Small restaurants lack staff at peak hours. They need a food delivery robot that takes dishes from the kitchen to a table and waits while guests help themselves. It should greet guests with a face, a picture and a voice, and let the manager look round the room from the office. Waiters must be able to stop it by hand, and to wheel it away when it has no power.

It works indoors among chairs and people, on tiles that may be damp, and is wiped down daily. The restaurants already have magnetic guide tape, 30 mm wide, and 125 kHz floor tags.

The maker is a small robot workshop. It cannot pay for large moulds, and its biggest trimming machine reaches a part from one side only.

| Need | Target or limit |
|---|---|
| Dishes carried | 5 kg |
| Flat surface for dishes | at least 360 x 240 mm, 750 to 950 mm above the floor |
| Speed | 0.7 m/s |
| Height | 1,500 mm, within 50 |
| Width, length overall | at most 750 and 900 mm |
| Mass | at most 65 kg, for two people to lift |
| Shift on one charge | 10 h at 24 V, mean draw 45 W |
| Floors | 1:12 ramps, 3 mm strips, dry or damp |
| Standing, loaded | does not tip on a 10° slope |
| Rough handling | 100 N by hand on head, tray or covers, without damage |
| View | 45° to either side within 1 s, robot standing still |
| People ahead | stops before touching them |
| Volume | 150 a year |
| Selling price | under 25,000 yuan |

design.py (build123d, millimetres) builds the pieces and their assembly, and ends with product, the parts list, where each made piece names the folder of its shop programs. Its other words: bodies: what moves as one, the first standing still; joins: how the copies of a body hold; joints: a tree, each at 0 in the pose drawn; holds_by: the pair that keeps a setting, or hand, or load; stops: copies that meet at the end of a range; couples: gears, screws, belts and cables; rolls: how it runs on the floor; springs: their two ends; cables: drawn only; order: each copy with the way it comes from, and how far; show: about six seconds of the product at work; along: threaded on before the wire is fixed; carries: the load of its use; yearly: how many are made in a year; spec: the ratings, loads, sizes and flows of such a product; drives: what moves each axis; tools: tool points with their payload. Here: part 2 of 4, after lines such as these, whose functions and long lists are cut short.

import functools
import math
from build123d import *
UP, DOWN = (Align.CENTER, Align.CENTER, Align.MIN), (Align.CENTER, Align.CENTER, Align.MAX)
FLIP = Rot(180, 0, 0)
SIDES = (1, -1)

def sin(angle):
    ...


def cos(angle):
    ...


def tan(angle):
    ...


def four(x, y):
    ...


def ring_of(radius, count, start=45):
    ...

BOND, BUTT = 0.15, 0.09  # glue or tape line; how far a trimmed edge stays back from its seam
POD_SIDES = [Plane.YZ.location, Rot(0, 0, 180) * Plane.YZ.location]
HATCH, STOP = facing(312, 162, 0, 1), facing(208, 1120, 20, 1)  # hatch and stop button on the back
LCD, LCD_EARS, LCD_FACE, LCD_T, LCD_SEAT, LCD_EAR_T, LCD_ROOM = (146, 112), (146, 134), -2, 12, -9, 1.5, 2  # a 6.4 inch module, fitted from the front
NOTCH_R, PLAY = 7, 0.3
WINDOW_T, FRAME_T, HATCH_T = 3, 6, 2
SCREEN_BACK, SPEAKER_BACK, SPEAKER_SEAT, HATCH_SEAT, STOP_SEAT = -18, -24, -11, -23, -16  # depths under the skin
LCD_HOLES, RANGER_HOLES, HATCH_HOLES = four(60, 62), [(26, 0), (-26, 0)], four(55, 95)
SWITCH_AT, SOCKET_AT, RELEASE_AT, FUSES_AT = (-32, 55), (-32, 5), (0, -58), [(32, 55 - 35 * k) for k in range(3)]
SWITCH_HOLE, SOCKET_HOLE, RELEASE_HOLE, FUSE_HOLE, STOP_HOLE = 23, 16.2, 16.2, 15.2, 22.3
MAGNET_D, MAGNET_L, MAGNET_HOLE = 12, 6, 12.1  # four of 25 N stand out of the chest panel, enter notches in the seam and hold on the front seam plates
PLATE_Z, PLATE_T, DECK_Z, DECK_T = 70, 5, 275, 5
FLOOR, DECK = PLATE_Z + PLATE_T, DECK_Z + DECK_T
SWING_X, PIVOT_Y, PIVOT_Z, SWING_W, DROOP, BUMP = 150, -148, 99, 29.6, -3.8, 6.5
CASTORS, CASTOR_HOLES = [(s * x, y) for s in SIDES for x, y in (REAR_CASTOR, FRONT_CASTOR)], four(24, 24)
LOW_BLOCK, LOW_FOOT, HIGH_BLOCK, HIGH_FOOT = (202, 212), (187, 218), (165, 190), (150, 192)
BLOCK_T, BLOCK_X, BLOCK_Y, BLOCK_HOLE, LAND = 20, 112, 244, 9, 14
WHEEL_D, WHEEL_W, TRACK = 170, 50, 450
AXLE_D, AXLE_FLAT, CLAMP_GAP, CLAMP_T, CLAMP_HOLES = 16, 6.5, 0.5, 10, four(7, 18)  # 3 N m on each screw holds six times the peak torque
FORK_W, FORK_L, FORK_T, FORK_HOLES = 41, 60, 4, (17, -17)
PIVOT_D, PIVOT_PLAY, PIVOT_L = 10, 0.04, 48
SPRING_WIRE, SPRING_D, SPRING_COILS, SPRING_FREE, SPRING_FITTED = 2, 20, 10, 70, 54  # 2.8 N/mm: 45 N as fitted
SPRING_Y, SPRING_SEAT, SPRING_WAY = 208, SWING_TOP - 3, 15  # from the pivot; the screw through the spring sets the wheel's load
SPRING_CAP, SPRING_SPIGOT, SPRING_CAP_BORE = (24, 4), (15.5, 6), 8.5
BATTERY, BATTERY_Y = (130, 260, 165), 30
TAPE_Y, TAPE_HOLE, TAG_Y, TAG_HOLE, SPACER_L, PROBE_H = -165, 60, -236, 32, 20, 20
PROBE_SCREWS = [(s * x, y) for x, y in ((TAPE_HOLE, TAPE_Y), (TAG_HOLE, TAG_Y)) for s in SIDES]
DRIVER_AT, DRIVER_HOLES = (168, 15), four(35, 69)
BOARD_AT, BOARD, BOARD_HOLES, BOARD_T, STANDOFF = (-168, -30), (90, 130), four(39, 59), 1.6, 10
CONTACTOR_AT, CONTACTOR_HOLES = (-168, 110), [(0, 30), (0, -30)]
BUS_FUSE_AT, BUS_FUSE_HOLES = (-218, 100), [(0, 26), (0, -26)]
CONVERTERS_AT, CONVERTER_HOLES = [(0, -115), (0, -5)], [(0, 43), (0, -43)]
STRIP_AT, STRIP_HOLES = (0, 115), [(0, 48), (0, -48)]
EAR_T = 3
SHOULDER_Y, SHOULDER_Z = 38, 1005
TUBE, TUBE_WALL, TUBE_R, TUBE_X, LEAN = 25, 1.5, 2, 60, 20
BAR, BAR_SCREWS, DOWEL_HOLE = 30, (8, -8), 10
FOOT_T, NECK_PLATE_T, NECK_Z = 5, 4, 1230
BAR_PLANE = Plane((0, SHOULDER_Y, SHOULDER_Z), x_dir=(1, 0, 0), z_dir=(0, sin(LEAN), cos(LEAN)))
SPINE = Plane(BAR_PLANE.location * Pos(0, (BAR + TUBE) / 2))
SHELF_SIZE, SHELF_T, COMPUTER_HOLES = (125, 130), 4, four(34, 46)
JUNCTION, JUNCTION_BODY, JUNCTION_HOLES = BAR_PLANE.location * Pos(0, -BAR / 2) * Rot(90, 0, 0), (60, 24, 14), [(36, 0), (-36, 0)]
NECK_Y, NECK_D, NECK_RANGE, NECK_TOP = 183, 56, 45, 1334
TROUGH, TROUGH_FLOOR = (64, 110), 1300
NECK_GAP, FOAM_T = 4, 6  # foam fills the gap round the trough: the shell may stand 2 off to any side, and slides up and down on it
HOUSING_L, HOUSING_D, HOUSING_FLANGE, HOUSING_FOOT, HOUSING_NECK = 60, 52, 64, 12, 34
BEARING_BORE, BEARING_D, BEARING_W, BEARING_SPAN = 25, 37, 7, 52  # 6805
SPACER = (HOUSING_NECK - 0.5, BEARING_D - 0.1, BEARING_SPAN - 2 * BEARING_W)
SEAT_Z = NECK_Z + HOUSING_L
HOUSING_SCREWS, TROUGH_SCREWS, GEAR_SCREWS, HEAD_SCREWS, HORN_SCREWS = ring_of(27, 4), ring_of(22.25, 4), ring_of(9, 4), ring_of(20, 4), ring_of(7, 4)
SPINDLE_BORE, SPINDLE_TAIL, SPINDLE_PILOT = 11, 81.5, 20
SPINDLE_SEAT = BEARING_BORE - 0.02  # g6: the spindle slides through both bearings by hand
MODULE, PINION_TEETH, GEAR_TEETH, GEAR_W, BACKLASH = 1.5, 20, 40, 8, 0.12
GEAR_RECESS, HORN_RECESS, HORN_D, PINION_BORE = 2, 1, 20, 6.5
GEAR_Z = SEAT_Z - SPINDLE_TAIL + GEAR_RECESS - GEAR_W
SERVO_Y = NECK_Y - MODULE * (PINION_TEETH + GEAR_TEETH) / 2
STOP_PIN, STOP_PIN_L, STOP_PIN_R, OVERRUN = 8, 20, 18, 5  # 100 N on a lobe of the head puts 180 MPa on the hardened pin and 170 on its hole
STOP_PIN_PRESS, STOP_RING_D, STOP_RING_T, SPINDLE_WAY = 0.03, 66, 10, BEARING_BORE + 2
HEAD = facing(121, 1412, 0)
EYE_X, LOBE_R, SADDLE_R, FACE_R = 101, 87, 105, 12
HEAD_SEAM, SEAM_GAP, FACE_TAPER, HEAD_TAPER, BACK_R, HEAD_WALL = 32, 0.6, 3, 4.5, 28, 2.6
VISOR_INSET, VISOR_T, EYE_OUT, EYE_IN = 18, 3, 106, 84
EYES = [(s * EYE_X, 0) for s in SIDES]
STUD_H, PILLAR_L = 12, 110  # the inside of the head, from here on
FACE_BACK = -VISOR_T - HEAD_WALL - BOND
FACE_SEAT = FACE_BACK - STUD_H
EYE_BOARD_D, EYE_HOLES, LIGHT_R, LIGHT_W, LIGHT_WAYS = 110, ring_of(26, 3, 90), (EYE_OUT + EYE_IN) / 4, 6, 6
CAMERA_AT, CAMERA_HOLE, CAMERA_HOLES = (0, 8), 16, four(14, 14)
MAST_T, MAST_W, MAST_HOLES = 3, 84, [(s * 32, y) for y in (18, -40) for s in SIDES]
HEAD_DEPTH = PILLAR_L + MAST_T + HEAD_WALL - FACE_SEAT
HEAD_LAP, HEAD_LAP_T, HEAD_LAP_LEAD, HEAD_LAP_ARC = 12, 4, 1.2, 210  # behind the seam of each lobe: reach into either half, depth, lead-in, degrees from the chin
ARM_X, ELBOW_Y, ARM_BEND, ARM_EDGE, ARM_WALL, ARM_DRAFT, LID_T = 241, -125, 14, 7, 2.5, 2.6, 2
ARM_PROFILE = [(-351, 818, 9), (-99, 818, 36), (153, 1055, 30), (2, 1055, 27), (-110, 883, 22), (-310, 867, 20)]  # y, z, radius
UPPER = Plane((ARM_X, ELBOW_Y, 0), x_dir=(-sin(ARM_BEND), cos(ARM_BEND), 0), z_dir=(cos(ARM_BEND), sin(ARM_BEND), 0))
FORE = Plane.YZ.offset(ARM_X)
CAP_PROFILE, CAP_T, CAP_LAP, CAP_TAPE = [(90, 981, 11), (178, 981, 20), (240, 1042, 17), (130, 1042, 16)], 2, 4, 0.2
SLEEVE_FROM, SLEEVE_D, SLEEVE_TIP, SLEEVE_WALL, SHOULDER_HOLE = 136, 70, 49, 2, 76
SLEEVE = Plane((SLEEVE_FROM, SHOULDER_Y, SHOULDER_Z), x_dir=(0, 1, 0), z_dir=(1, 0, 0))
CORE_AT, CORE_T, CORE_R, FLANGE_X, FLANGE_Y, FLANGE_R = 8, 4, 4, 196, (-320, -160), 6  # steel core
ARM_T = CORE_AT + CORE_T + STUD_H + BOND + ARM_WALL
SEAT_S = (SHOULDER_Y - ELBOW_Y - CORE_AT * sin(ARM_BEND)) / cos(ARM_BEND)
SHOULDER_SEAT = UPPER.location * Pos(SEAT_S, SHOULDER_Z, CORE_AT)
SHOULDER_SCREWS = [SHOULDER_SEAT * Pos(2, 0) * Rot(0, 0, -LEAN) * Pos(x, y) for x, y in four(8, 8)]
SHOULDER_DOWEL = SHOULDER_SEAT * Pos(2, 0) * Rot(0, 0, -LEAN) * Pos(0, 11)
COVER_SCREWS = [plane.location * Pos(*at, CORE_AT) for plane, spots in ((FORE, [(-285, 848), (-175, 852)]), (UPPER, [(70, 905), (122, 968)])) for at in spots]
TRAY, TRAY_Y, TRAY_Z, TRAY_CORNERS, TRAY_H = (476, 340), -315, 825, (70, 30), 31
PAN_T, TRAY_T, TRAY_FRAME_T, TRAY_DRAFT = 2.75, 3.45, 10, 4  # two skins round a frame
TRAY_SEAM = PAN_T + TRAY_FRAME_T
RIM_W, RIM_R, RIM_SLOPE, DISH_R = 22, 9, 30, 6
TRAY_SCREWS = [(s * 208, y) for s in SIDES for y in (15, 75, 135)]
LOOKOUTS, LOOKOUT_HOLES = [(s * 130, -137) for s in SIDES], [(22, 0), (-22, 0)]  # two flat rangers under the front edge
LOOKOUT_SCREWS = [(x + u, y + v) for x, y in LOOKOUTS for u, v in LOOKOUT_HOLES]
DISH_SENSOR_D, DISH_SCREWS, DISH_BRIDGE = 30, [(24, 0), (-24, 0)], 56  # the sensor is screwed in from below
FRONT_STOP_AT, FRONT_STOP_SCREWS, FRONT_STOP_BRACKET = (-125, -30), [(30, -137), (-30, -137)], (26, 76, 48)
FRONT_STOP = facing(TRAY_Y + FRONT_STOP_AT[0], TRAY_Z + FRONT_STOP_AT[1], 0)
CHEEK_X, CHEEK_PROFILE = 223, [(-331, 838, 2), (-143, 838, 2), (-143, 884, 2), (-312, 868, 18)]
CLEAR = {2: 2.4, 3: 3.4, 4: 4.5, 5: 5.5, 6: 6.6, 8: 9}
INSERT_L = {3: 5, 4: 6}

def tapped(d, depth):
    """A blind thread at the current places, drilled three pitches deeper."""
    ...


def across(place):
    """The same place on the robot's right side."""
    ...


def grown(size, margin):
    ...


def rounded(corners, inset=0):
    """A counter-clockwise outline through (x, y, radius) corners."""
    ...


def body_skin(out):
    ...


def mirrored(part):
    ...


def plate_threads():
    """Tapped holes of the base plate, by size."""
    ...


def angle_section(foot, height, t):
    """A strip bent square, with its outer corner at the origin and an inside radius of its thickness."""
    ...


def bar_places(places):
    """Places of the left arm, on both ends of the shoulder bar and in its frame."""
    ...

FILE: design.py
def make_shoulder_bar():
    with BuildPart() as bar:
        Box(2 * ARM_X, BAR, BAR)
        for end in bar_places([SHOULDER_SEAT]):
            split(bisect_by=Plane(end), keep=Keep.BOTTOM)
        with Locations(bar_places(SHOULDER_SCREWS)):
            tapped(6, 14)
        with Locations(bar_places([SHOULDER_DOWEL])):
            Cylinder(2, 2 * DOWEL_HOLE, mode=Mode.SUBTRACT)  # H7 for the dowel
        with Locations([Location((s * TUBE_X, BAR / 2, z), (90, 0, 0)) for s in SIDES for z in BAR_SCREWS]):
            tapped(6, 17)
        with Locations([BAR_PLANE.location.inverse() * JUNCTION * Pos(*at) for at in JUNCTION_HOLES]):
            tapped(4, 9)
    return bar.part


# ================================================================ neck

def servo_screws():
    return [(x, y + SERVO_Y - NECK_Y) for x, y in SERVO_HOLES]


def stop_sector():
    """The room that the stop pin sweeps; its straight ends stop the head."""
    reach = NECK_RANGE + OVERRUN
    with BuildSketch(mode=Mode.PRIVATE) as sector:
        with BuildLine():
            rim = CenterArc((0, 0), STOP_PIN_R + 0.5, 90 - reach, 2 * reach)
            Polyline(rim @ 1, (0, 0), rim @ 0)
        make_face()
        offset(amount=STOP_PIN / 2)
    return sector.sketch


def make_stop_ring():
    """The housing's screws clamp it under the neck plate, so that it meets the pin close above the gear."""
    with BuildPart() as ring:
        with BuildSketch():
            Circle(STOP_RING_D / 2)
            Circle(SPINDLE_WAY / 2, mode=Mode.SUBTRACT)
            add(stop_sector(), mode=Mode.SUBTRACT)
            with Locations(HOUSING_SCREWS):
                Circle(CLEAR[4] / 2, mode=Mode.SUBTRACT)
        extrude(amount=STOP_RING_T)
    return ring.part


def make_neck_plate():
    """The servo slides into its notch from the front, ears under the plate and lead above it."""
    with BuildPart() as plate:
        with BuildSketch() as plan:
            with Locations((0, -15)):
                RectangleRounded(164, 112, 12)
            with Locations((SERVO_MIDDLE, SERVO_Y - NECK_Y + SERVO_CASE[1] / 2 + PLAY)):
                Rectangle(SERVO_CASE[0] + 2 * PLAY, 60, align=(Align.CENTER, Align.MAX), mode=Mode.SUBTRACT)
            fillet(plan.vertices().group_by(Axis.Y)[0].sort_by(Axis.X)[1:3], 4)
            Circle(SPINDLE_WAY / 2, mode=Mode.SUBTRACT)
            for spots, d in ((HOUSING_SCREWS, CLEAR[4]), (servo_screws(), 4)):
                with Locations(spots):
                    Circle(d / 2, mode=Mode.SUBTRACT)
        extrude(amount=NECK_PLATE_T)
    return plate.part


def turned(profile):
    with BuildPart(mode=Mode.PRIVATE) as body:
        with BuildSketch(Plane.XZ):
            with BuildLine():
                Polyline([(d / 2, z) for d, z in profile], close=True)
            make_face()
        revolve(axis=Axis.Z)
    return body.part


def make_neck_housing():
    top, seat = HOUSING_L, HOUSING_L - BEARING_SPAN
    with BuildPart() as housing:
        add(turned([(HOUSING_NECK, 0), (HOUSING_FLANGE, 0), (HOUSING_FLANGE, HOUSING_FOOT), (HOUSING_D, HOUSING_FOOT + 6), (HOUSING_D, top - 0.5), (HOUSING_D - 1, top),
                    (BEARING_D + 1, top), (BEARING_D, top - 0.5), (BEARING_D, seat), (HOUSING_NECK, seat)]))  # H7 for two 6805 bearings
        with Locations(HOUSING_SCREWS):
            tapped(4, 8)
        with Locations([(*at, top) for at in TROUGH_SCREWS]):
            tapped(3, 8)
    return housing.part


def make_bearing_spacer():
    return tube(*SPACER)


def spindle_profile():
    """Diameter and height, from the tail to the pilot; the upper bearing's shoulder is at 0."""
    groove, neck, top = -BEARING_SPAN - CIRCLIP_T - 0.1, TROUGH_FLOOR + 1 - SEAT_Z, NECK_TOP - SEAT_Z
    free = BEARING_BORE - 0.1
    return [(free - 1, -SPINDLE_TAIL), (free, 0.5 - SPINDLE_TAIL), (free, groove), (CIRCLIP_GROOVE, groove), (CIRCLIP_GROOVE, -BEARING_SPAN),
            (SPINDLE_SEAT, -BEARING_SPAN), (SPINDLE_SEAT, 0), (28.5, 0), (28.5, neck), (NECK_D - 1, neck), (NECK_D, neck + 0.5), (NECK_D, top),
            (SPINDLE_PILOT, top), (SPINDLE_PILOT, top + 2), (SPINDLE_PILOT - 1, top + 2.5)]


def make_neck_spindle():
    outside = spindle_profile()
    with BuildPart() as spindle:
        add(turned([*outside, (SPINDLE_BORE, outside[-1][1]), (SPINDLE_BORE, -SPINDLE_TAIL)]))
        with Locations([(*at, -SPINDLE_TAIL) for at in GEAR_SCREWS]):
            tapped(3, 8)
        with Locations([(*at, NECK_TOP - SEAT_Z) for at in HEAD_SCREWS]):
            tapped(4, 11)
    return spindle.part


def gear_outline(teeth):
    """Involute teeth of 20 degrees, the first on +x."""
    pitch = MODULE * teeth / 2
    base, root, tip = pitch * cos(20), pitch - 1.25 * MODULE, pitch + MODULE

    def involute(r):
        roll = math.acos(min(base / r, 1))
        return math.degrees(math.tan(roll) - roll)

    def flank(r, centre, side):
        angle = centre + side * (90 / teeth - math.degrees(BACKLASH / 2 / pitch) + involute(pitch) - involute(r))
        return r * cos(angle), r * sin(angle)

    radii = [root + (tip - root) * k / 6 for k in range(7)]
    with BuildSketch(mode=Mode.PRIVATE) as outline:
        with BuildLine():
            for k in range(teeth):
                centre = 360 / teeth * k
                for side in SIDES:
                    Spline([flank(r, centre, side) for r in radii])
                RadiusArc(flank(tip, centre, 1), flank(tip, centre, -1), tip)
                RadiusArc(flank(root, centre + 360 / teeth, -1), flank(root, centre, 1), root)
        make_face()
    return outline.sketch


def make_neck_gear():
    with BuildPart() as gear:
        extrude(gear_outline(GEAR_TEETH), amount=GEAR_W, dir=(0, 0, 1))
        with Locations((0, 0, GEAR_W)):
            CounterBoreHole(SPINDLE_BORE / 2, BEARING_BORE / 2, GEAR_RECESS)
        for spots, d in ((GEAR_SCREWS, CLEAR[3]), ([(0, STOP_PIN_R)], STOP_PIN - STOP_PIN_PRESS)):
            with Locations(spots):
                Hole(d / 2)
    return gear.part


def make_servo_pinion():
    with BuildPart() as pinion:
        extrude(gear_outline(PINION_TEETH), amount=GEAR_W, dir=(0, 0, 1))
        with Locations((0, 0, GEAR_W)):
            CounterBoreHole(PINION_BORE / 2, HORN_D / 2, HORN_RECESS)
        with Locations(HORN_SCREWS):
            Hole(CLEAR[3] / 2)
    return pinion.part


def under_the_crown():
    return Pos(0, -NECK_Y, -SEAT_Z) * body_skin(-1)


def make_neck_foam():
    """Stuck round the trough and trimmed to its rim; drawn at its free thickness."""
    with BuildPart() as foam:
        with BuildSketch():
            RectangleRounded(*grown(TROUGH, FOAM_T), NOTCH_R + FOAM_T)
            RectangleRounded(*TROUGH, NOTCH_R, mode=Mode.SUBTRACT)
        extrude(amount=50)
        add(under_the_crown(), mode=Mode.INTERSECT)
    return foam.part


def make_neck_trough():
    """Closes the notch in the torso and caps the upper bearing."""
    floor = TROUGH_FLOOR - SEAT_Z
    with BuildPart() as trough:
        with BuildSketch():
            RectangleRounded(*TROUGH, NOTCH_R)
        extrude(amount=50)
        add(under_the_crown(), mode=Mode.INTERSECT)
        with BuildSketch(Plane.XY.offset(floor)):
            RectangleRounded(TROUGH[0] - 4, TROUGH[1] - 22, NOTCH_R - 2)
        extrude(amount=50, mode=Mode.SUBTRACT)
        fillet([edge for edge in trough.edges(Select.LAST) if edge.bounding_box().min.Z > floor + 1], 0.8)
        with Locations((0, 0, floor)):
            Hole(HOUSING_NECK / 2)
            with Locations(TROUGH_SCREWS):
                CounterBoreHole(CLEAR[3] / 2, 3.2, 4)
    return trough.part


# ================================================================ head

def head_outline(inset):
    """Two lobes, a saddle between them and a flat chin."""
    saddle = math.degrees(math.acos(EYE_X / (LOBE_R + SADDLE_R)))
    with BuildSketch(mode=Mode.PRIVATE) as outline:
        with BuildLine():
            left = CenterArc((EYE_X, 0), LOBE_R - inset, -90, 270 - saddle)
            right = CenterArc((-EYE_X, 0), LOBE_R - inset, saddle, 270 - saddle)
            RadiusArc(left @ 1, right @ 0, SADDLE_R + inset)
            Line(right @ 1, left @ 0)
        make_face()
    return outline.sketch


def head_taper(inset, start, end, slope):
    """From the outline less inset at one depth, drawing in by slope to another."""
    return Solid.make_loft([Pos(0, 0, z) * head_outline(inset + abs(z - start) * tan(slope)).wire() for z in (start, end)], ruled=True)


def level(part, z):
    return part.edges().filter_by_position(Axis.Z, z - 0.01, z + 0.01).filter_by(Plane.XY)


def face_form(inset, skirt=0):
    """What the front skin covers, less inset; skirt carries it on past the seam."""
    top, floor = -inset, -VISOR_T - inset
    with BuildPart(mode=Mode.PRIVATE) as body:
        add(head_taper(inset - skirt * tan(FACE_TAPER), SEAM_GAP - HEAD_SEAM - skirt, top, FACE_TAPER))
        fillet(level(body, top), FACE_R - inset)
        add(head_taper(VISOR_INSET - VISOR_T - 1 - inset * tan(22.5), top + 1, floor, 45), mode=Mode.SUBTRACT)
    return body.part


def back_form(inset, skirt=0):
    with BuildPart(mode=Mode.PRIVATE) as body:
        add(head_taper(inset - skirt * tan(HEAD_TAPER), skirt - HEAD_SEAM, inset - HEAD_DEPTH, HEAD_TAPER))
        fillet(level(body, inset - HEAD_DEPTH), BACK_R - inset)
    return body.part


def eye_screws():
    return [(x + u, y + v) for x, y in EYES for u, v in EYE_HOLES]


def camera_screws():
    return [(CAMERA_AT[0] + u, CAMERA_AT[1] + v) for u, v in CAMERA_HOLES]


def light_ways():
    """The middle lines of the slots behind the eye rings."""
    with BuildLine(mode=Mode.PRIVATE):
        return [CenterArc(eye, LIGHT_R, 360 / LIGHT_WAYS * (k - 1 / 3), 240 / LIGHT_WAYS) for eye in EYES for k in range(LIGHT_WAYS)]


def neck_slot():
    """The opening in the chin, seen from below."""
    with BuildSketch(Plane((0, -LOBE_R, HEAD.origin.Y - NECK_Y), x_dir=(1, 0, 0), z_dir=(0, -1, 0)), mode=Mode.PRIVATE) as slot:
        with Locations((0, 25)):
            SlotCenterToCenter(50, NECK_D + 2, rotation=90)
    return slot.sketch


def make_head_front():
    with BuildPart() as front:
        add(face_form(0))
        add(face_form(HEAD_WALL, 5), mode=Mode.SUBTRACT)
        with BuildSketch():
            for arc in light_ways():
                SlotArc(arc, LIGHT_W)
            with Locations(CAMERA_AT):
                Circle(CAMERA_HOLE / 2)
        extrude(amount=FACE_BACK, dir=(0, 0, 1), mode=Mode.SUBTRACT)
    return front.part


def make_head_back():
    with BuildPart() as back:
        add(back_form(0))
        add(back_form(HEAD_WALL, 5), mode=Mode.SUBTRACT)
        with Locations(MAST_HOLES):
            Hole(CLEAR[4] / 2)
        extrude(neck_slot(), amount=15, both=True, mode=Mode.SUBTRACT)
    return back.part


def make_head_lap():
    """Bonded into a lobe of the front half; the back half slides over it, so that the edges stay flush."""
    rim, edge = LOBE_R - HEAD_WALL, SEAM_GAP - HEAD_SEAM
    foot, tip = edge + HEAD_LAP, -HEAD_SEAM - HEAD_LAP
    with BuildPart() as lap:
        with BuildSketch(Plane.XZ.rotated((0, 0, -HEAD_LAP_ARC / 2))) as section:
            Polygon((rim - HEAD_LAP_T, tip), (rim - PLAY - HEAD_LAP * tan(HEAD_TAPER), tip), (rim - PLAY, -HEAD_SEAM),
                    (rim - BOND, edge), (rim - BOND - HEAD_LAP * tan(FACE_TAPER), foot), (rim - HEAD_LAP_T, foot), align=None)
            chamfer(section.vertices().sort_by_distance((rim, tip, 0))[0], HEAD_LAP_LEAD)
        revolve(axis=Axis.Z, revolution_arc=HEAD_LAP_ARC)
    return lap.part


def make_visor():
    """Smoked: the camera looks through it."""
    with BuildPart() as visor:
        with BuildSketch():
            add(head_outline(VISOR_INSET + PLAY))
            with Locations(EYES):
                Circle(EYE_OUT / 2, mode=Mode.SUBTRACT)
        extrude(amount=VISOR_T)
    return visor.part


def make_eye_ring():
    return tube(EYE_IN, EYE_OUT - PLAY, VISOR_T)


def make_pupil():
    with BuildPart() as pupil:
        Cylinder((EYE_IN - PLAY) / 2, VISOR_T, align=UP)
    return pupil.part


def make_eye_board():
    with BuildPart() as board:
        Cylinder(EYE_BOARD_D / 2, BOARD_T, align=UP)
        with Locations(EYE_HOLES):
            Hole(1.6)
    return board.part


def make_head_bracket():
    """Stands on the spindle, about the neck's axis."""
    front, eye_line = HEAD.origin.Y - FACE_SEAT - NECK_Y, HEAD.origin.Z - NECK_TOP
    with BuildPart() as bracket:
        extrude(Plane.YZ * Pos(front, 0) * angle_section(NECK_D / 2 - front, eye_line + 32, MAST_T), amount=MAST_W / 2, both=True)
        fillet(bracket.edges().filter_by(Axis.Z).group_by(Axis.Y)[-1] + bracket.edges().filter_by(Axis.Y).group_by(Axis.Z)[-1], 8)
        with BuildSketch():
            Circle(SPINDLE_PILOT / 2 + 0.1)
            with Locations(HEAD_SCREWS):
                Circle(CLEAR[4] / 2)
        extrude(amount=MAST_T, mode=Mode.SUBTRACT)
        with BuildSketch(Plane((0, front, eye_line), x_dir=(1, 0, 0), z_dir=(0, -1, 0))):
            for spots, d in (([CAMERA_AT], CAMERA_HOLE + 6), (camera_screws(), 2), (MAST_HOLES, CLEAR[4])):
                with Locations(spots):
                    Circle(d / 2)
        extrude(amount=-MAST_T, mode=Mode.SUBTRACT)
    return bracket.part


# ================================================================ arms

def arm_prism(inset):
    """The arm's side view, less inset, drawing in toward the outside."""
    reach = 90
    return Solid.extrude_taper(FORE.offset(LID_T - reach) * rounded(ARM_PROFILE, inset - reach * tan(ARM_DRAFT)).face(), (reach + ARM_T, 0, 0), ARM_DRAFT)


def arm_layer(inner, outer, blend=0):
    """The room between two distances from the arm's inner face; blend rounds the outside of the elbow."""
    def face_line(out):
        knee = Vector(ARM_X + out, ELBOW_Y + out * tan(ARM_BEND / 2))
        return [knee - Vector(0, 260), knee, knee + UPPER.x_dir * 310]

    with BuildPart(mode=Mode.PRIVATE) as layer:
        with BuildSketch(Plane.XY.offset(TRAY_Z - 50)) as plan:
            Polygon(*face_line(outer), *face_line(inner)[::-1], align=None)
            if blend:
                fillet(plan.vertices().sort_by_distance(face_line(outer)[1])[0], blend + outer)
        extrude(amount=320)
    return layer.part


def arm_form(inset, skirt=0):
    """What the cover encloses, less inset; skirt carries it on past the rim."""
    with BuildPart(mode=Mode.PRIVATE) as body:
        add(arm_layer(LID_T - skirt, ARM_T - inset, 60))
        add(arm_prism(inset), mode=Mode.INTERSECT)
        outside = [face for face in body.faces() if face.normal_at().X > 0.9]
        fillet([edge for face in outside for edge in face.edges() if sum(edge in other.edges() for other in outside) == 1], ARM_EDGE - inset)
    return body.part


def cap_window():
    """The shoulder screws lie under the cap."""
    return UPPER.offset(ARM_T - ARM_WALL / 2) * rounded(CAP_PROFILE, CAP_LAP)


@functools.cache
def make_left_arm_cover():
    with BuildPart() as cover:
        add(arm_form(0))
        add(arm_form(ARM_WALL, 3), mode=Mode.SUBTRACT)
        extrude(cap_window(), amount=ARM_WALL, dir=(1, 0, 0), both=True, mode=Mode.SUBTRACT)
    return cover.part


def make_right_arm_cover():
    return mirrored(make_left_arm_cover())


def lid_blank(plane, way):
    """The cover's rim before (-1) or behind (1) the elbow, in the plane's own frame."""
    with BuildSketch(mode=Mode.PRIVATE) as blank:
        add((plane.offset(LID_T).location.inverse() * arm_prism(0)).intersect(Plane.XY).face())
        split(bisect_by=Plane((plane.to_local_coords(UPPER.origin).X, 0, 0), z_dir=(way, 0, 0)))
    return blank.sketch


def make_forearm_lid():
    with BuildPart() as lid:
        with BuildSketch():
            add(lid_blank(FORE, -1))
            with Locations((sum(FLANGE_Y) / 2, TRAY_Z + 0.5)):  # the core's flange passes here
                RectangleRounded(FLANGE_Y[1] - FLANGE_Y[0] + 2, 2 * CORE_T + 12, 1, align=(Align.CENTER, Align.MAX), mode=Mode.SUBTRACT)
            with Locations((FLANGE_Y[1] + 8, TRAY_Z + 3)):  # the arm's lead is laid in through that notch before the lids are bonded
                SlotOverall(36, 6, mode=Mode.SUBTRACT)
        extrude(amount=LID_T, dir=(0, 0, 1))
    return lid.part


def make_upper_arm_lid():
    with BuildPart() as lid:
        with BuildSketch():
            add(lid_blank(UPPER, 1))
            with Locations(((SHOULDER_Y - ELBOW_Y) / cos(ARM_BEND), SHOULDER_Z)):
                Circle(SLEEVE_TIP / 2 - 1, mode=Mode.SUBTRACT)
        extrude(amount=LID_T, dir=(0, 0, 1))
    return lid.part


def make_shoulder_sleeve():
    length = ARM_X - 25 - SLEEVE_FROM
    with BuildPart() as sleeve:
        with BuildSketch(Plane.XZ):
            with BuildLine():
                sides = []
                for inset in (0, SLEEVE_WALL):
                    root = Line((SLEEVE_D / 2 - inset, 0), (SLEEVE_D / 2 - inset, 15))
                    sides.append((root @ 0, TangentArc(root @ 1, (SLEEVE_TIP / 2 - inset, length), tangent=(0, 1)) @ 1))
                for ends in zip(*sides):
                    Line(*ends)
            make_face()
        revolve(axis=Axis.Z)
        split(bisect_by=Plane(SLEEVE.location.inverse() * UPPER.offset(-BUTT).location), keep=Keep.BOTTOM)
    return sleeve.part


def make_shoulder_cap():
    with BuildPart() as cap:
        extrude(rounded(CAP_PROFILE), amount=CAP_T, dir=(0, 0, 1))
    return cap.part


@functools.cache
def make_left_arm_core():
    x, low, high, run = ARM_X + CORE_AT, TRAY_Z + CORE_R, 873, (CORE_AT - CORE_R) * tan(ARM_BEND / 2)
    with BuildPart() as core:
        with BuildSketch(FORE.offset(CORE_AT)):
            Polygon((FLANGE_Y[0], low), (ELBOW_Y + run, low), (ELBOW_Y + run, high), (ELBOW_Y - 15, high), (FLANGE_Y[0] + 15, low + 31), (FLANGE_Y[0], low + 13), align=None)
        extrude(amount=CORE_T)
        with BuildSketch(Plane.XZ.offset(-ELBOW_Y - run)):
            with Locations((x, low)):
                Rectangle(CORE_T, high - low, align=Align.MIN)
        revolve(axis=Axis((x - CORE_R, ELBOW_Y + run, 0), (0, 0, 1)), revolution_arc=ARM_BEND)
        with BuildSketch(UPPER.offset(CORE_AT)) as web:
            Polygon((-run, low), (22, low), (SEAT_S + 39, SHOULDER_Z - 10), (SEAT_S + 39, SHOULDER_Z + 30), (SEAT_S - 40, SHOULDER_Z + 30), (17, high), (-run, high), align=None)
            fillet([v for v in web.vertices() if v.X > 0], 12)
        extrude(amount=CORE_T)
        foot = Plane((x + CORE_T, FLANGE_Y[0], TRAY_Z - CORE_T), x_dir=(-1, 0, 0), z_dir=(0, 1, 0))
        extrude(foot * angle_section(x + CORE_T - FLANGE_X, CORE_T + CORE_R, CORE_T), amount=FLANGE_Y[1] - FLANGE_Y[0], dir=(0, 1, 0))
        fillet(core.edges().filter_by(Axis.Z).filter_by(lambda e: abs(e.center().X - FLANGE_X) < 0.01 and e.center().Z < TRAY_Z), FLANGE_R)
        for places, d in ((SHOULDER_SCREWS, CLEAR[6]), ([SHOULDER_DOWEL], 4), (COVER_SCREWS, CLEAR[4]), ([Pos(x, TRAY_Y + y, TRAY_Z) for x, y in TRAY_SCREWS if x > 0], CLEAR[5])):
            with Locations(places):
                Cylinder(d / 2, 3 * CORE_T, mode=Mode.SUBTRACT)
    return core.part


def make_right_arm_core():
    return mirrored(make_left_arm_core())


# ================================================================ tray, about the middle of its underside

def tray_outline(inset, corners=TRAY_CORNERS):
    x, y, (front, rear) = TRAY[0] / 2 - inset, TRAY[1] / 2 - inset, corners
    return rounded([(-x, -y, front - inset), (x, -y, front - inset), (x, y, rear - inset), (-x, y, rear - inset)])


def tray_taper(inset, start, end, slope, corners=TRAY_CORNERS):
    """From the outline less inset at one height, drawing in by slope to another."""
    return Solid.make_loft([Pos(0, 0, z) * tray_outline(inset + abs(z - start) * tan(slope), corners).wire() for z in (start, end)], ruled=True)


def tray_form(inset, skirt=0):
    """What the upper skin covers, less inset; skirt carries it on below the seam."""
    top, floor = TRAY_H - inset, TRAY_SEAM + TRAY_T - inset
    with BuildPart(mode=Mode.PRIVATE) as body:
        add(tray_taper(inset - skirt * tan(TRAY_DRAFT), TRAY_SEAM - skirt, top, TRAY_DRAFT))
        add(tray_taper(RIM_W - inset / cos(RIM_SLOPE) - tan(RIM_SLOPE), TRAY_H + 1, floor, RIM_SLOPE, (TRAY_CORNERS[0], TRAY_CORNERS[1] + 14)), mode=Mode.SUBTRACT)
        fillet(level(body, top), RIM_R - inset)
        fillet(level(body, floor), DISH_R + inset)
    return body.part


def pan_form(inset, skirt=0):
    with BuildPart(mode=Mode.PRIVATE) as body:
        add(tray_taper(inset - skirt * tan(TRAY_DRAFT), TRAY_SEAM + skirt, inset, TRAY_DRAFT))
        fillet(body.faces().sort_by(Axis.Z)[0].edges(), RIM_R + 1 - inset)
    return body.part


def make_tray_top():
    with BuildPart() as top:
        add(tray_form(0, -BUTT))
        add(tray_form(TRAY_T, 5), mode=Mode.SUBTRACT)
    return top.part

def make_tray_pan():
    with BuildPart() as pan:
        add(pan_form(0, -BUTT))
        add(pan_form(PAN_T, 5), mode=Mode.SUBTRACT)
        for spots, d in ((TRAY_SCREWS, CLEAR[5]), (LOOKOUT_SCREWS + DISH_SCREWS + FRONT_STOP_SCREWS, CLEAR[3]), ([(0, 0)], DISH_SENSOR_D + 1)):
            with Locations(spots):
                Hole(d / 2)
    return pan.part


def make_tray_frame():
    opening = TRAY[1] - 92
    with BuildPart() as frame:
        with BuildSketch():
            add(tray_outline(19))
            with GridLocations(272, 0, 2, 1):
                RectangleRounded(120, opening, 30, mode=Mode.SUBTRACT)
            with GridLocations(0, (opening + DISH_BRIDGE) / 2, 1, 2):
                RectangleRounded(120, (opening - DISH_BRIDGE) / 2, 30, mode=Mode.SUBTRACT)
            for spots, d in ((TRAY_SCREWS, 5), (LOOKOUT_SCREWS + DISH_SCREWS + FRONT_STOP_SCREWS, 3), ([(0, 0)], DISH_SENSOR_D + 1)):
                with Locations(spots):
                    Circle(d / 2, mode=Mode.SUBTRACT)
        extrude(amount=TRAY_FRAME_T)
    return frame.part


@functools.cache
def make_left_cheek():
    with BuildPart() as cheek:
        extrude(Plane.YZ.offset(CHEEK_X) * rounded(CHEEK_PROFILE), amount=ARM_X - PLAY - CHEEK_X, dir=(1, 0, 0))
        fillet(cheek.faces().sort_by(Axis.X)[0].edges(), 1.5)
        add(Pos(0, TRAY_Y, TRAY_Z) * tray_form(-BOND, 5), mode=Mode.SUBTRACT)
    return cheek.part


def make_right_cheek():
    return mirrored(make_left_cheek())


def make_stop_bracket():
    """Hangs the second stop button under the tray; the button's seat is at the origin and its z axis points forward."""
    (seat, drop), (foot, width, height) = FRONT_STOP_AT, FRONT_STOP_BRACKET
    corner = Plane((0, -drop, -EAR_T), x_dir=(0, 0, 1), z_dir=(1, 0, 0))
    with BuildPart() as bracket:
        extrude(corner * angle_section(foot, height, EAR_T), amount=width / 2, both=True)
        fillet(bracket.edges().filter_by(Axis.Z).group_by(Axis.Y)[0] + bracket.edges().filter_by(Axis.Y).group_by(Axis.Z)[-1], 4)
        Hole(STOP_HOLE / 2)
        with Locations([(x, -drop, seat - y) for x, y in FRONT_STOP_SCREWS]):
            Cylinder(CLEAR[3] / 2, 3 * EAR_T, rotation=(90, 0, 0), mode=Mode.SUBTRACT)
    return bracket.part


# ================================================================ standard parts

def tube(bore, outside, length):
    with BuildPart() as part:
        Cylinder(outside / 2, length, align=UP)
        Hole(bore / 2)
    return part.part


def screw(head, d, length, key):
    """head: diameter and height, from the top down to the shank."""
    with BuildPart() as part:
        add(turned([(0, head[0][1]), *head, (d, 0.1 * d - length), (0.8 * d, -length), (0, -length)]))
        with BuildSketch(Plane.XY.offset(head[0][1])):
            RegularPolygon(key / 2, 6, major_radius=False)
        extrude(amount=-0.3 * d, mode=Mode.SUBTRACT)
    return part.part


@functools.cache
def cap_screw(d, length):
    head, key = {2: (3.8, 1.5), 3: (5.5, 2.5), 4: (7, 3), 5: (8.5, 4), 6: (10, 5), 8: (13, 6)}[d]  # ISO 4762
    return screw([(0.9 * head, d), (head, 0.9 * d), (head, 0), (d, 0)], d, length, key)


@functools.cache
def button_screw(d, length):
    head, key = 1.9 * d if d < 6 else 10.5, {3: 2, 4: 2.5, 5: 3, 6: 4}[d]  # ISO 7380
    return screw([(0.85 * d, 0.55 * d), (0.85 * head, 0.28 * d), (head, 0.08 * d), (head, 0), (d, 0)], d, length, key)


@functools.cache
def flange_screw(length):
    return screw([(3.4, 2.2), (6, 1.5), (7, 0.8), (9.4, 0.8), (9.4, 0), (4, 0)], 4, length, 2.5)  # ISO 7380-2, M4


def make_thumb_screw():
    """DIN 464, M5 x 10, without its knurl"""
    return turned([(0, 11.5), (19, 11.5), (20, 11), (20, 8), (19, 7.5), (10, 7.5), (10, 0), (5, 0), (5, -9.5), (4, -10), (0, -10)])


def make_speaker_screw():
    d, length, head, height = 2.9, 9.5, 5.5, 2.4
    return turned([(0, height), (0.65 * head, height), (head, 0.55 * height), (head, 0), (d, 0), (d, 0.8 * d - length), (0.2 * d, -length), (0, -length)])


def nut(d, flats, height, collar=0):
    with BuildPart() as part:
        with BuildSketch():
            RegularPolygon(flats / 2, 6, major_radius=False)
        extrude(amount=height)
        if collar:
            Cylinder(0.47 * flats, height + collar, align=UP)
        Hole(d / 2)
    return part.part


@functools.cache
def insert(d):
    return turned([(d, 0), (d + 1, 0), (d + 1, -INSERT_L[d]), (d, -INSERT_L[d])])


def pin(d, start, end):
    return turned([(0, start), (0.8 * d, start), (d, start + 0.1 * d), (d, end - 0.1 * d), (0.8 * d, end), (0, end)])


BUFFER_D, BUFFER_H, BUSH_D, CIRCLIP_T, CIRCLIP_GROOVE = 20, 8, 12, 1.2, 23.9


def make_buffer():
    return turned([(0, 0), (BUFFER_D, 0), (16.8, -BUFFER_H), (0, -BUFFER_H)])


def make_magnet():
    with BuildPart() as magnet:
        Cylinder(MAGNET_D / 2, MAGNET_L, align=UP)
        chamfer(magnet.edges().filter_by(GeomType.CIRCLE), 0.2)
    return magnet.part


def make_pivot_bush():
    return turned([(PIVOT_D, 1), (18, 1), (18, 0), (BUSH_D, 0), (BUSH_D, -5.2), (BUSH_D - 0.9, -6), (PIVOT_D, -6)])


SPRING_PIN_D = 4  # nominal diameter: that of the drilled hole
SPRING_PIN_L = 24  # length
SPRING_PIN_WALL = 0.8  # wall thickness
SPRING_PIN_CHAMFER = 0.75  # length of the tapered ends
SPRING_PIN_SLOT = 0.48  # slot width, fitted


def make_spring_pin_pin():
    with BuildPart() as pin:
        with Locations((0, 0, -SPRING_PIN_L / 2)):
            Cylinder(SPRING_PIN_D / 2, SPRING_PIN_L)
            chamfer(pin.edges().filter_by(GeomType.CIRCLE), SPRING_PIN_CHAMFER, 0.5 * SPRING_PIN_WALL)
            Cylinder(SPRING_PIN_D / 2 - SPRING_PIN_WALL, SPRING_PIN_L, mode=Mode.SUBTRACT)
        with Locations((0, -SPRING_PIN_D / 2, -SPRING_PIN_L / 2)):
            Box(SPRING_PIN_SLOT, SPRING_PIN_D, SPRING_PIN_L, mode=Mode.SUBTRACT)
    return pin.part


def make_bearing_outer():
    return turned([(BEARING_D, 0), (BEARING_D, BEARING_W), (33.2, BEARING_W), (33.2, BEARING_W - 0.3), (28.9, BEARING_W - 0.3), (28.9, 0.3), (33.2, 0.3), (33.2, 0)])


def make_circlip():
    inner = CIRCLIP_GROOVE / 2  # DIN 471
    with BuildPart() as ring:
        with BuildSketch():
            with Locations((0, 0.6)):
                Circle(inner + 2.4)
            with Locations((0, -0.6 * inner)):
                Rectangle(12.2, inner, align=(Align.CENTER, Align.MAX))
            Circle(inner + 4.4, mode=Mode.INTERSECT)
            Circle(inner, mode=Mode.SUBTRACT)
            Rectangle(4.2, 2 * inner, align=(Align.CENTER, Align.MAX), mode=Mode.SUBTRACT)
            with Locations((4.1, -13.7), (-4.1, -13.7)):
                Circle(1, mode=Mode.SUBTRACT)
        extrude(amount=CIRCLIP_T)
    return ring.part


def grommet(hole, panel):
    bore, flange = 0.8 * hole, 1.2 * hole
    return turned([(bore, 2), (flange - 2, 2), (flange, 0), (hole, 0), (hole, -panel), (flange, -panel), (flange - 2, -panel - 2), (bore, -panel - 2)])


def make_cable_liner():
    """Keeps the head's leads off spindle and gear; it is bonded in down to its flare."""
    outside, bore, end = SPINDLE_BORE - 0.1, SPINDLE_BORE - 2, GEAR_Z - 3 - SEAT_Z - spindle_profile()[-1][1]
    return turned([(bore, end), (outside, end), (outside, 0), (outside + 3, 1.5), (bore + 3.6, 2.2), (bore, 0.4)])


def standoff(d, flats, length):
    with BuildPart() as part:
        with BuildSketch():
            RegularPolygon(flats / 2, 6, major_radius=False)
        extrude(amount=length)
        Cylinder(d / 2, 2 * d, align=DOWN)
        with Locations((0, 0, length)):
            Cylinder(d / 2, 2 * d, align=DOWN, mode=Mode.SUBTRACT)
    return part.part


def bonding_boss(d):
    """A threaded collar on a perforated head that is glued to a skin."""
    with BuildPart() as part:
        add(turned([(0, 0), (20, 0), (20, 1.2), (d + 3, 1.2), (d + 3, STUD_H), (d, STUD_H), (d, 2), (0, 2)]))
        with PolarLocations(7, 6):
            Hole(1.5)
    return part.part


# ================================================================ bought units, their sizes

HUB_D, HUB_W, HUB_BEARING, HUB_BEARINGS = 140, 46, (17, 35, 10), (-23, 12)  # two sealed 6003


def make_hub_stator():
    """Hollow axle with a flat, wound core and encoder disc; z points out of the robot."""
    collar, end = SWING_X + SWING_W / 2 - TRACK / 2, SWING_X - SWING_W / 2 - TRACK / 2
    shaft = AXLE_D - 0.02
    with BuildPart() as stator:
        add(turned([(9, end), (shaft - 1, end), (shaft, end + 0.5), (shaft, collar), (22, collar), (22, -HUB_W / 2 - 0.1), (16.96, -HUB_W / 2 - 0.1), (16.96, -9), (118, -9),
                    (118, 8), (24, 8), (24, 9.5), (60, 9.5), (60, 11), (16.96, 11), (16.96, 21.9), (0, 21.9), (0, -14), (9, -14)]))
        with PolarLocations(50, 27):
            Box(20, 3, 18.5, mode=Mode.SUBTRACT)
        with Locations((0, -AXLE_FLAT, collar)):
            Box(AXLE_D, 5, 40, align=(Align.CENTER, Align.MAX, Align.MAX), mode=Mode.SUBTRACT)
    return stator.part


def make_hub_rotor():
    half, seat = HUB_W / 2, HUB_BEARING[1]
    with BuildPart() as rotor:
        add(turned([(seat, -half), (HUB_D, -half), (HUB_D, half), (70, half), (56, half + 3), (0, half + 3), (0, half - 1), (seat, half - 1),
                    (seat, 12), (120, 12), (120, -12), (seat, -12)]))
        with Locations((0, 0, half), (0, 0, -half)):
            with PolarLocations(50, 6):
                Cylinder(10, 6, mode=Mode.SUBTRACT)
    return rotor.part


BRAKE_FACE, BRAKE_L, BRAKE_LEVER_L, RELEASE_TRAVEL, BOWDEN_D = -HUB_W / 2 - 0.5, 28, 30, 8, 5
BRAKE_HINGE = Pos(0, 43, BRAKE_FACE - 8)


def make_hub_brake():
    """Comes on the motor's axle; springs close it on the hub, and its coil or its lever opens it."""
    back = BRAKE_FACE - BRAKE_L
    with BuildPart() as brake:
        add(turned([(22, BRAKE_FACE), (76, BRAKE_FACE), (76, back + 2), (72, back), (22, back)]))
        with Locations(BRAKE_HINGE):
            Cylinder(2, 16, rotation=(0, 90, 0))
            with Locations((6.5, -2), (-6.5, -2)):
                Box(3, 12, 8)
        with BuildSketch(Plane((0, BRAKE_HINGE.position.Y + BRAKE_LEVER_L, back))):  # stop for the cable's sheath
            with Locations((0, 8)):
                RectangleRounded(16, 52, 4, align=(Align.CENTER, Align.MAX))
            Circle(BOWDEN_D / 2 + 0.5, mode=Mode.SUBTRACT)
        extrude(amount=3)
    return brake.part


def make_brake_lever():
    """About its hinge."""
    with BuildPart() as lever:
        Cylinder(4, 9.6, rotation=(0, 90, 0))
        Box(9.6, BRAKE_LEVER_L + 5, 4, align=(Align.CENTER, Align.MIN, Align.CENTER))
        Cylinder(2.05, 10, rotation=(0, 90, 0), mode=Mode.SUBTRACT)
    return lever.part


RELEASE_DEEP, RELEASE_STEM = 40, 26


def make_release_body():
    """Guides the knob and takes the sheaths of both cables; its switch closes when the knob is out."""
    with BuildPart() as body:
        add(turned([(11.2, 3), (20, 3), (20, 0), (16, 0), (16, -12), (14.5, -12), (14.5, -RELEASE_DEEP), (11.2, -RELEASE_DEEP)]))
        with Locations([(0, s * 6.4, -RELEASE_DEEP) for s in SIDES]):
            Box(2.8, 0.8, 6, align=DOWN)
    return body.part


def make_release_knob():
    """A twist locks it when it is out; only its pull is drawn"""
    return turned([(0, 17), (24, 17), (28, 15), (28, 12), (14, 9), (14, 3), (11, 3), (11, -RELEASE_STEM), (0, -RELEASE_STEM)])


def make_tyre():
    with BuildPart() as tyre:
        Cylinder(WHEEL_D / 2, WHEEL_W)
        fillet(tyre.edges().filter_by(GeomType.CIRCLE), 9)
        with Locations((0, 0, 7), (0, 0, -7)):
            Torus(WHEEL_D / 2, 1.5, mode=Mode.SUBTRACT)
        Hole(HUB_D / 2)
    return tyre.part


CASTOR_D, CASTOR_W, CASTOR_TRAIL, CASTOR_HUB, CASTOR_T = 50, 20, 23, 25, 2
CASTOR_AXLE = Location((-CASTOR_TRAIL, 0, CASTOR_D / 2 - PLATE_Z), (90, 0, 0))


def make_castor_plate():
    with BuildPart() as plate:
        with BuildSketch():
            RectangleRounded(60, 60, 5)
            with Locations(CASTOR_HOLES):
                Circle(3.1, mode=Mode.SUBTRACT)
        extrude(amount=-CASTOR_T)
        add(turned([(0, -CASTOR_T), (28.8, -CASTOR_T), (36.8, -5.6), (8, -5.6), (8, -12.2), (11.6, -12.2), (7.2, -14), (0, -14)]))  # upper race and king pin
    return plate.part


def make_castor_fork():
    with BuildPart() as fork:
        with BuildSketch(Plane.YZ):
            with Locations((0, -10 - PLATE_Z)):
                RectangleRounded(CASTOR_HUB + 2 * CASTOR_T, 2 * PLATE_Z, 5)
                RectangleRounded(CASTOR_HUB, 2 * (PLATE_Z - CASTOR_T), 3, mode=Mode.SUBTRACT)
        extrude(amount=CASTOR_D, both=True)
        with BuildSketch(Plane.XZ):
            Polygon((20, -10), (-20, -10), (-32, -44), (-28, -53), (-18, -53), (20, -18), align=None)
        extrude(amount=CASTOR_D, both=True, mode=Mode.INTERSECT)
        add(turned([(0, -10), (40, -10), (36.8, -6), (0, -6)]))  # lower race
        Cylinder(4.1, 30, mode=Mode.SUBTRACT)
        with Locations(CASTOR_AXLE):
            Cylinder(3, CASTOR_HUB + 12)
    return fork.part


def make_castor_wheel():
    with BuildPart() as wheel:
        Cylinder(CASTOR_D / 2, CASTOR_W)
        fillet(wheel.edges().filter_by(GeomType.CIRCLE), 3.2)
        with Locations((0, 0, CASTOR_W / 2), (0, 0, -CASTOR_W / 2)):
            Cylinder(16.5, 12, mode=Mode.SUBTRACT)
        Cylinder(7.4, CASTOR_HUB - 0.4)
        Hole(3.1)
    return wheel.part


SERVO_CASE, SERVO_MIDDLE, SERVO_EAR, SERVO_TOP, SERVO_BOTTOM = (40.4, 20), -10.1, 2.5, 10, -26.7  # standard servo, 25-tooth spline
SERVO_HOLES, SPLINE_D, SPLINE_TOP, HORN_TOP, HORN_T = [(SERVO_MIDDLE + x, y) for x, y in four(24.75, 5)], 5.9, 15.4, 16.5, 2.5
SERVO = Pos(0, SERVO_Y, NECK_Z - NECK_PLATE_T) * FLIP  # screwed on from below: it slides out forward, through the screen's opening


def make_servo_case():
    with BuildPart() as case:
        with BuildSketch(Plane((SERVO_MIDDLE, 0, SERVO_BOTTOM))):
            RectangleRounded(*SERVO_CASE, 1)
        extrude(amount=SERVO_TOP - SERVO_BOTTOM)
        with BuildSketch():
            with Locations((SERVO_MIDDLE, 0)):
                RectangleRounded(54.5, SERVO_CASE[1], 1.6)
            with Locations(SERVO_HOLES):
                Circle(2.2, mode=Mode.SUBTRACT)
        extrude(amount=SERVO_EAR)
        with Locations((0, 0, SERVO_TOP)):
            Cylinder(6.5, 3.2)
        with Locations((0, 0, SERVO_TOP - 0.4)):
            Cylinder(SPLINE_D / 2 + 0.1, 5, align=UP, mode=Mode.SUBTRACT)
    return case.part


def make_servo_output():
    with BuildPart() as output:
        add(turned([(0, SERVO_TOP - 0.4), (SPLINE_D, SERVO_TOP - 0.4), (SPLINE_D, SPLINE_TOP), (3, SPLINE_TOP), (3, SPLINE_TOP - 4.8), (0, SPLINE_TOP - 4.8)]))
        with Locations((0, 0, SPLINE_TOP - 3.4)):
            with PolarLocations(SPLINE_D / 2, 25):
                Box(0.6, 0.3, 3.4, align=UP, mode=Mode.SUBTRACT)
    return output.part


def make_servo_horn():
    with BuildPart() as horn:
        add(turned([(SPLINE_D + 0.04, 12.1), (9, 12.1), (9, HORN_TOP - HORN_T), (HORN_D - 0.1, HORN_TOP - HORN_T), (HORN_D - 0.1, HORN_TOP),
                    (3.2, HORN_TOP), (3.2, SPLINE_TOP), (SPLINE_D + 0.04, SPLINE_TOP)]))
        with Locations(HORN_SCREWS):
            Hole(1.5)
    return horn.part


SPEAKER_W, SPEAKER_CUT, SPEAKER_HOLES, SPEAKER_T = 66, 61, four(26.5, 26.5), 0.8


def make_speaker():
    with BuildPart() as speaker:
        with BuildSketch():
            RectangleRounded(SPEAKER_W, SPEAKER_W, 7)
            Circle(29, mode=Mode.SUBTRACT)
            with Locations(SPEAKER_HOLES):
                Circle(1.8, mode=Mode.SUBTRACT)
        extrude(amount=SPEAKER_T)
        add(turned([(0, -33), (43, -33), (45, -30), (45, -19), (51, -19), (59.8, 0), (62, 2), (57, 1.2), (52, 3), (46, 1.2), (19, -15), (10, -12.5), (0, -12)]))
    return speaker.part


STOP_PANEL_T, STOP_TRAVEL, STOP_DEEP = 5, 5, 47


def make_stop_body():
    with BuildPart() as body:
        add(turned([(0, -13), (22, -13), (22, 0), (29.5, 0), (29.5, 10), (27.5, 11), (18.3, 11), (18.3, 10.2 - STOP_TRAVEL), (0, 10.2 - STOP_TRAVEL)]))
    return body.part


def make_stop_head():
    with BuildPart() as head:
        with Locations((0, 0, 20)):
            Cylinder(20, 19, align=UP)
        fillet(head.edges().group_by(Axis.Z)[-1], 9.5)
        with Locations((0, 0, 10.2)):
            Cylinder(9, 12, align=UP)
    return head.part


def make_stop_contacts():
    with BuildPart() as contacts:
        with Locations((0, 0, -13)):
            Box(29.5, 29.5, 6, align=DOWN)
            with GridLocations(10, 0, 2, 1):
                Box(9.7, 38, STOP_DEEP - 13, align=DOWN)
        with Locations([(*at, -STOP_DEEP) for at in four(5, 14)]):
            Cylinder(3.2, 4, mode=Mode.SUBTRACT)
    return contacts.part


def make_switch_body():
    r = SWITCH_HOLE / 2 - 0.15
    with BuildPart() as body:
        add(turned([(0, 2.2), (24, 2.2), (26, 1), (26, 0), (2 * r, 0), (2 * r, -17), (0, -17)]))
        with BuildSketch(Plane.XZ):  # sprung wings
            Polygon((r - 1, -HATCH_T), (r + 0.65, -HATCH_T), (r - 0.2, -16), (r - 1, -16), align=None)
            mirror(about=Plane.YZ)
        extrude(amount=2.5, both=True)
        Sphere(9.8, mode=Mode.SUBTRACT)
        with Locations((0, 3.5, -17), (0, -3.5, -17)):
            Box(6.3, 0.8, 8, align=DOWN)
    return body.part


def make_switch_rocker():
    with BuildPart() as rocker:
        Sphere(9.6)
        with Locations(Location((0, 0, 2), (10, 0, 0))):
            Box(30, 30, 20, align=UP, mode=Mode.SUBTRACT)
    return rocker.part


def make_charge_socket():
    """GX16, three pins; its flange lies behind the hatch."""
    with BuildPart() as socket:
        add(turned([(0, -7.5), (16, -7.5), (16, -2.5), (19, -2.5), (19, 0), (16, 0), (16, 11.5), (13.2, 11.5), (13.2, 1), (0, 1)]))
        with Locations([(*at, -12) for at in ring_of(3.8, 3, 30)]):
            Cylinder(1, 21.5, align=UP)
    return socket.part


def make_fuse_holder():
    with BuildPart() as holder:
        add(turned([(0, 11), (14, 11), (15, 3), (19, 3), (19, 0), (15, 0), (15, -12), (13, -12), (13, -38), (0, -38)]))
        with Locations((0, 3.5, -38), (0, -3.5, -38)):
            Box(6.3, 0.8, 8, align=DOWN)
    return holder.part


def cased(base, body, holes, d=4):
    """A unit in a case on a flange with screw holes."""
    with BuildPart(mode=Mode.PRIVATE) as unit:
        with BuildSketch():
            RectangleRounded(*base, 3)
            with Locations(holes):
                Circle(CLEAR[d] / 2, mode=Mode.SUBTRACT)
        extrude(amount=EAR_T)
        with BuildSketch():
            RectangleRounded(*body[:2], 2)
        extrude(amount=body[2])
    return unit.part


def make_battery():
    with BuildPart() as battery:
        Box(*BATTERY, align=UP)
        fillet(battery.edges().filter_by(Axis.Z), 8)
        with Locations((0, BATTERY[1] / 2, BATTERY[2] - 45)):
            Box(60, 24, 18)  # keyed sockets: plus, minus and charge
        with BuildSketch(Plane((0, BATTERY[1] / 2, 70))):  # handle
            RectangleRounded(100, 56, 12)
            with Locations((0, 11)):
                RectangleRounded(84, 22, 5, mode=Mode.SUBTRACT)
        extrude(amount=14)
    return battery.part


def make_motor_driver():
    with BuildPart() as driver:
        add(cased((96, 150), (96, 124, 32), DRIVER_HOLES))
        with Locations((0, 0, 32)):
            with GridLocations(8, 0, 11, 1):
                Box(4, 130, 14, mode=Mode.SUBTRACT)
        with Locations((0, 62, 14), (0, -62, 14)):
            Box(54, 26, 12)  # plug-in terminals
    return driver.part


def make_contactor():
    with BuildPart() as contactor:
        add(cased((40, 72), (40, 46, 42), CONTACTOR_HOLES))
        with Locations((0, 12, 42), (0, -12, 42)):
            Cylinder(4, 8, align=UP)
    return contactor.part


def make_bus_fuse():
    with BuildPart() as block:
        add(cased((20, 62), (20, 42, 16), BUS_FUSE_HOLES))
        Box(6, 19, 26, align=UP)
    return block.part


def make_junction():
    """Three keyed sockets below, wired through to two in front and one above."""
    with BuildPart() as block:
        add(cased((84, JUNCTION_BODY[1]), JUNCTION_BODY, JUNCTION_HOLES))
        with Locations([(s * 20, 0, JUNCTION_BODY[2]) for s in SIDES]):
            Box(13, 6, 4, mode=Mode.SUBTRACT)
        with Locations([(x, s * JUNCTION_BODY[1] / 2, 8) for x, s in ((-20, -1), (0, -1), (20, -1), (0, 1))]):
            Box(13, 4, 6, mode=Mode.SUBTRACT)
    return block.part


def make_converter():
    with BuildPart() as converter:
        add(cased((50, 98), (50, 72, 24), CONVERTER_HOLES))
        with Locations((0, 0, 24)):
            with GridLocations(7, 0, 6, 1):
                Box(3.5, 44, 10, mode=Mode.SUBTRACT)
            with GridLocations(0, 58, 1, 2):
                Box(16, 9, 8)  # keyed sockets
    return converter.part


def make_terminal_strip():
    with BuildPart() as strip:
        add(cased((30, 108), (30, 84, 18), STRIP_HOLES))
        with Locations((0, 0, 18)):
            with GridLocations(0, 13, 1, 6):
                Box(40, 11, 12, mode=Mode.SUBTRACT)
    return strip.part


def make_computer():
    with BuildPart() as computer:
        add(cased((90, 104), (90, 78, 28), COMPUTER_HOLES))
        with Locations((0, 0, 28)):
            with GridLocations(8, 0, 10, 1):
                Box(4, 90, 10, mode=Mode.SUBTRACT)
    return computer.part


def make_screen():
    """About the seat of its ears."""
    face = LCD_FACE - LCD_SEAT
    with BuildPart() as screen:
        with BuildSketch():
            RectangleRounded(*LCD_EARS, 4)
            with Locations(LCD_HOLES):
                Circle(CLEAR[3] / 2, mode=Mode.SUBTRACT)
        extrude(amount=LCD_EAR_T)
        with BuildSketch(Plane.XY.offset(face)):
            RectangleRounded(*LCD, 4)
        extrude(amount=-LCD_T)
        with Locations((0, -20, face - LCD_T)):
            Box(70, 40, 8, align=DOWN)  # its driver and socket
    return screen.part


RANGER_BODY, LENSES, LENS_D, LENS_H = (38, 38, 23), [(8, 0), (-8, 0)], 10, 1
LOOKOUT_BODY, LOOKOUT_BACK, LOOKOUT_SOCKET = (34, 36, 8), 7, 8


def make_ranger():
    with BuildPart() as ranger:
        add(cased((62, RANGER_BODY[1]), RANGER_BODY, RANGER_HOLES, 3))
        with Locations([(*at, RANGER_BODY[2]) for at in LENSES]):
            Cylinder(LENS_D / 2, LENS_H, align=UP)
    return ranger.part


def make_tray_ranger():
    """Its lenses stand 3 behind the tray's front edge, with nothing in their view."""
    width, length, height = LOOKOUT_BODY
    with BuildPart() as ranger:
        add(cased((54, 2 * LOOKOUT_BACK), (width, 2 * LOOKOUT_BACK, height), LOOKOUT_HOLES, 3))
        with BuildSketch():
            with Locations((0, -LOOKOUT_BACK)):
                RectangleRounded(width, length, 6, align=(Align.CENTER, Align.MIN))
        extrude(amount=height)
        with Locations([Location((s * 4, length - LOOKOUT_BACK, height / 2), (90, 0, 0)) for s in SIDES]):
            Cylinder(2, 2 * LENS_H)
        with Locations([(s * LOOKOUT_SOCKET, -LOOKOUT_BACK, height / 2) for s in SIDES]):
            Box(10, 6, 5)  # keyed sockets, wired through
    return ranger.part


def make_dish_sensor():
    """Its face lies against the underside of the tray's floor."""
    with BuildPart() as sensor:
        add(cased((58, DISH_SENSOR_D + 6), (14, 20, 10), DISH_SCREWS, 3))  # flange and keyed socket
        Cylinder(DISH_SENSOR_D / 2, TRAY_SEAM - PLAY, align=DOWN)
    return sensor.part


def floor_probe(size, hole):
    with BuildPart() as probe:
        with BuildSketch():
            RectangleRounded(*size, 4)
            with GridLocations(2 * hole, 0, 2, 1):
                Circle(CLEAR[4] / 2, mode=Mode.SUBTRACT)
        extrude(amount=PROBE_H)
        with Locations((hole, 0), (-hole, 0)):
            Cylinder(4, 16, mode=Mode.SUBTRACT)
    return probe.part


def make_camera():
    with BuildPart() as camera:
        Box(32, 32, BOARD_T, align=DOWN)
        with Locations(CAMERA_HOLES):
            Hole(1.2)
        Cylinder(7, 17, align=UP)
        Box(8, 4, 7, align=DOWN)  # socket, 4 pins at 1.25; its plug, 7 x 3.2, passes the neck's liner
    return camera.part


# ================================================================ places

TURNS = [Location(), Rot(0, 0, 180)]
PIVOTS = [Pos(s * SWING_X, PIVOT_Y, PIVOT_Z) for s in SIDES]
HUBS = [Pos(s * TRACK / 2, 0, WHEEL_D / 2) * side for s, side in zip(SIDES, POD_SIDES)]
CASTOR_PLACES = [Location((x, y, PLATE_Z), -90) for x, y in CASTORS]
NECK = Pos(0, NECK_Y)
PINION = Location((0, SERVO_Y, GEAR_Z), 180 / PINION_TEETH)
ON_TRAY, FACE = Pos(0, TRAY_Y, TRAY_Z), HEAD.location
CAP = UPPER.location * Pos(0, 0, ARM_T + CAP_TAPE)
STOP_BUTTON, SWITCH = STOP.location * Pos(0, 0, STOP_SEAT), HATCH.location * Pos(*SWITCH_AT, HATCH_SEAT + HATCH_T)
STOP_BUTTONS = [STOP_BUTTON, FRONT_STOP.location]
SOCKET = HATCH.location * Pos(*SOCKET_AT, HATCH_SEAT)
FUSES = DRIVE_FUSE, LOGIC_FUSE, CHARGE_FUSE = [HATCH.location * Location((*at, HATCH_SEAT + HATCH_T), 90) for at in FUSES_AT]
CRUSH_TUBES = [SPINE.location * Pos(s * TUBE_X, TUBE_WALL - TUBE / 2, z) * Rot(-90, 0, 0) for s in SIDES for z in BAR_SCREWS]
CLAMP_Z = WHEEL_D / 2 - AXLE_FLAT - CLAMP_T
SPRING_SEATS = [pivot * Pos(0, SPRING_Y, SPRING_SEAT) for pivot in PIVOTS]
RELEASE = HATCH.location * Pos(*RELEASE_AT, HATCH_SEAT + HATCH_T)
BLOCK_TOPS = [Pos(s * x, j * y, z + BLOCK_T) for s in SIDES for (x, y), z in ((LOW_BLOCK, FLOOR), (HIGH_BLOCK, DECK)) for j in SIDES]


def on(places, spots, z=0, turn=Location()):
    places = places if isinstance(places, list) else [places]
    return [place * Pos(*spot, z) * turn for place in places for spot in spots]


def at_level(spots, z, turn=Location()):
    return on(Location(), spots, z, turn)


def pair(place, thickness):
    """A flat piece of the left side, and the same piece turned over on the right."""
    return [place, across(place * Pos(0, 0, thickness)) * FLIP]


# Each of these goes in against its own z axis
AT = {
    "Castor screw": on(CASTOR_PLACES, CASTOR_HOLES, -CASTOR_T, FLIP),
    "Probe spacer": at_level(PROBE_SCREWS, PLATE_Z, FLIP),
    "Probe screw": at_level(PROBE_SCREWS, PLATE_Z - SPACER_L - PROBE_H + 8, FLIP),
    "Pivot fork": on(PIVOTS, [(0, 0)], FLOOR - PIVOT_Z),
    "Fork screw": on(PIVOTS, [(0, y) for y in FORK_HOLES], FLOOR + FORK_T - PIVOT_Z),
    "Pivot bush": [pivot * Rot(0, s * 90, 0) * Pos(0, 0, FORK_T - FORK_W / 2) for pivot in PIVOTS for s in SIDES],
    "Cross pin": on(PIVOTS, [(0, 0)], SPRING_PIN_L / 2),
    "Wheel spring": SPRING_SEATS,
    "Spring screw": on(SPRING_SEATS, [(0, 0)], SPRING_FITTED + SPRING_CAP[1]),
    "Spring nut": at_level(plate_threads()[8], PLATE_Z, FLIP),
    "Clamp screw": on([Pos(s * SWING_X, 0) for s in SIDES], CLAMP_HOLES, CLAMP_Z, FLIP),
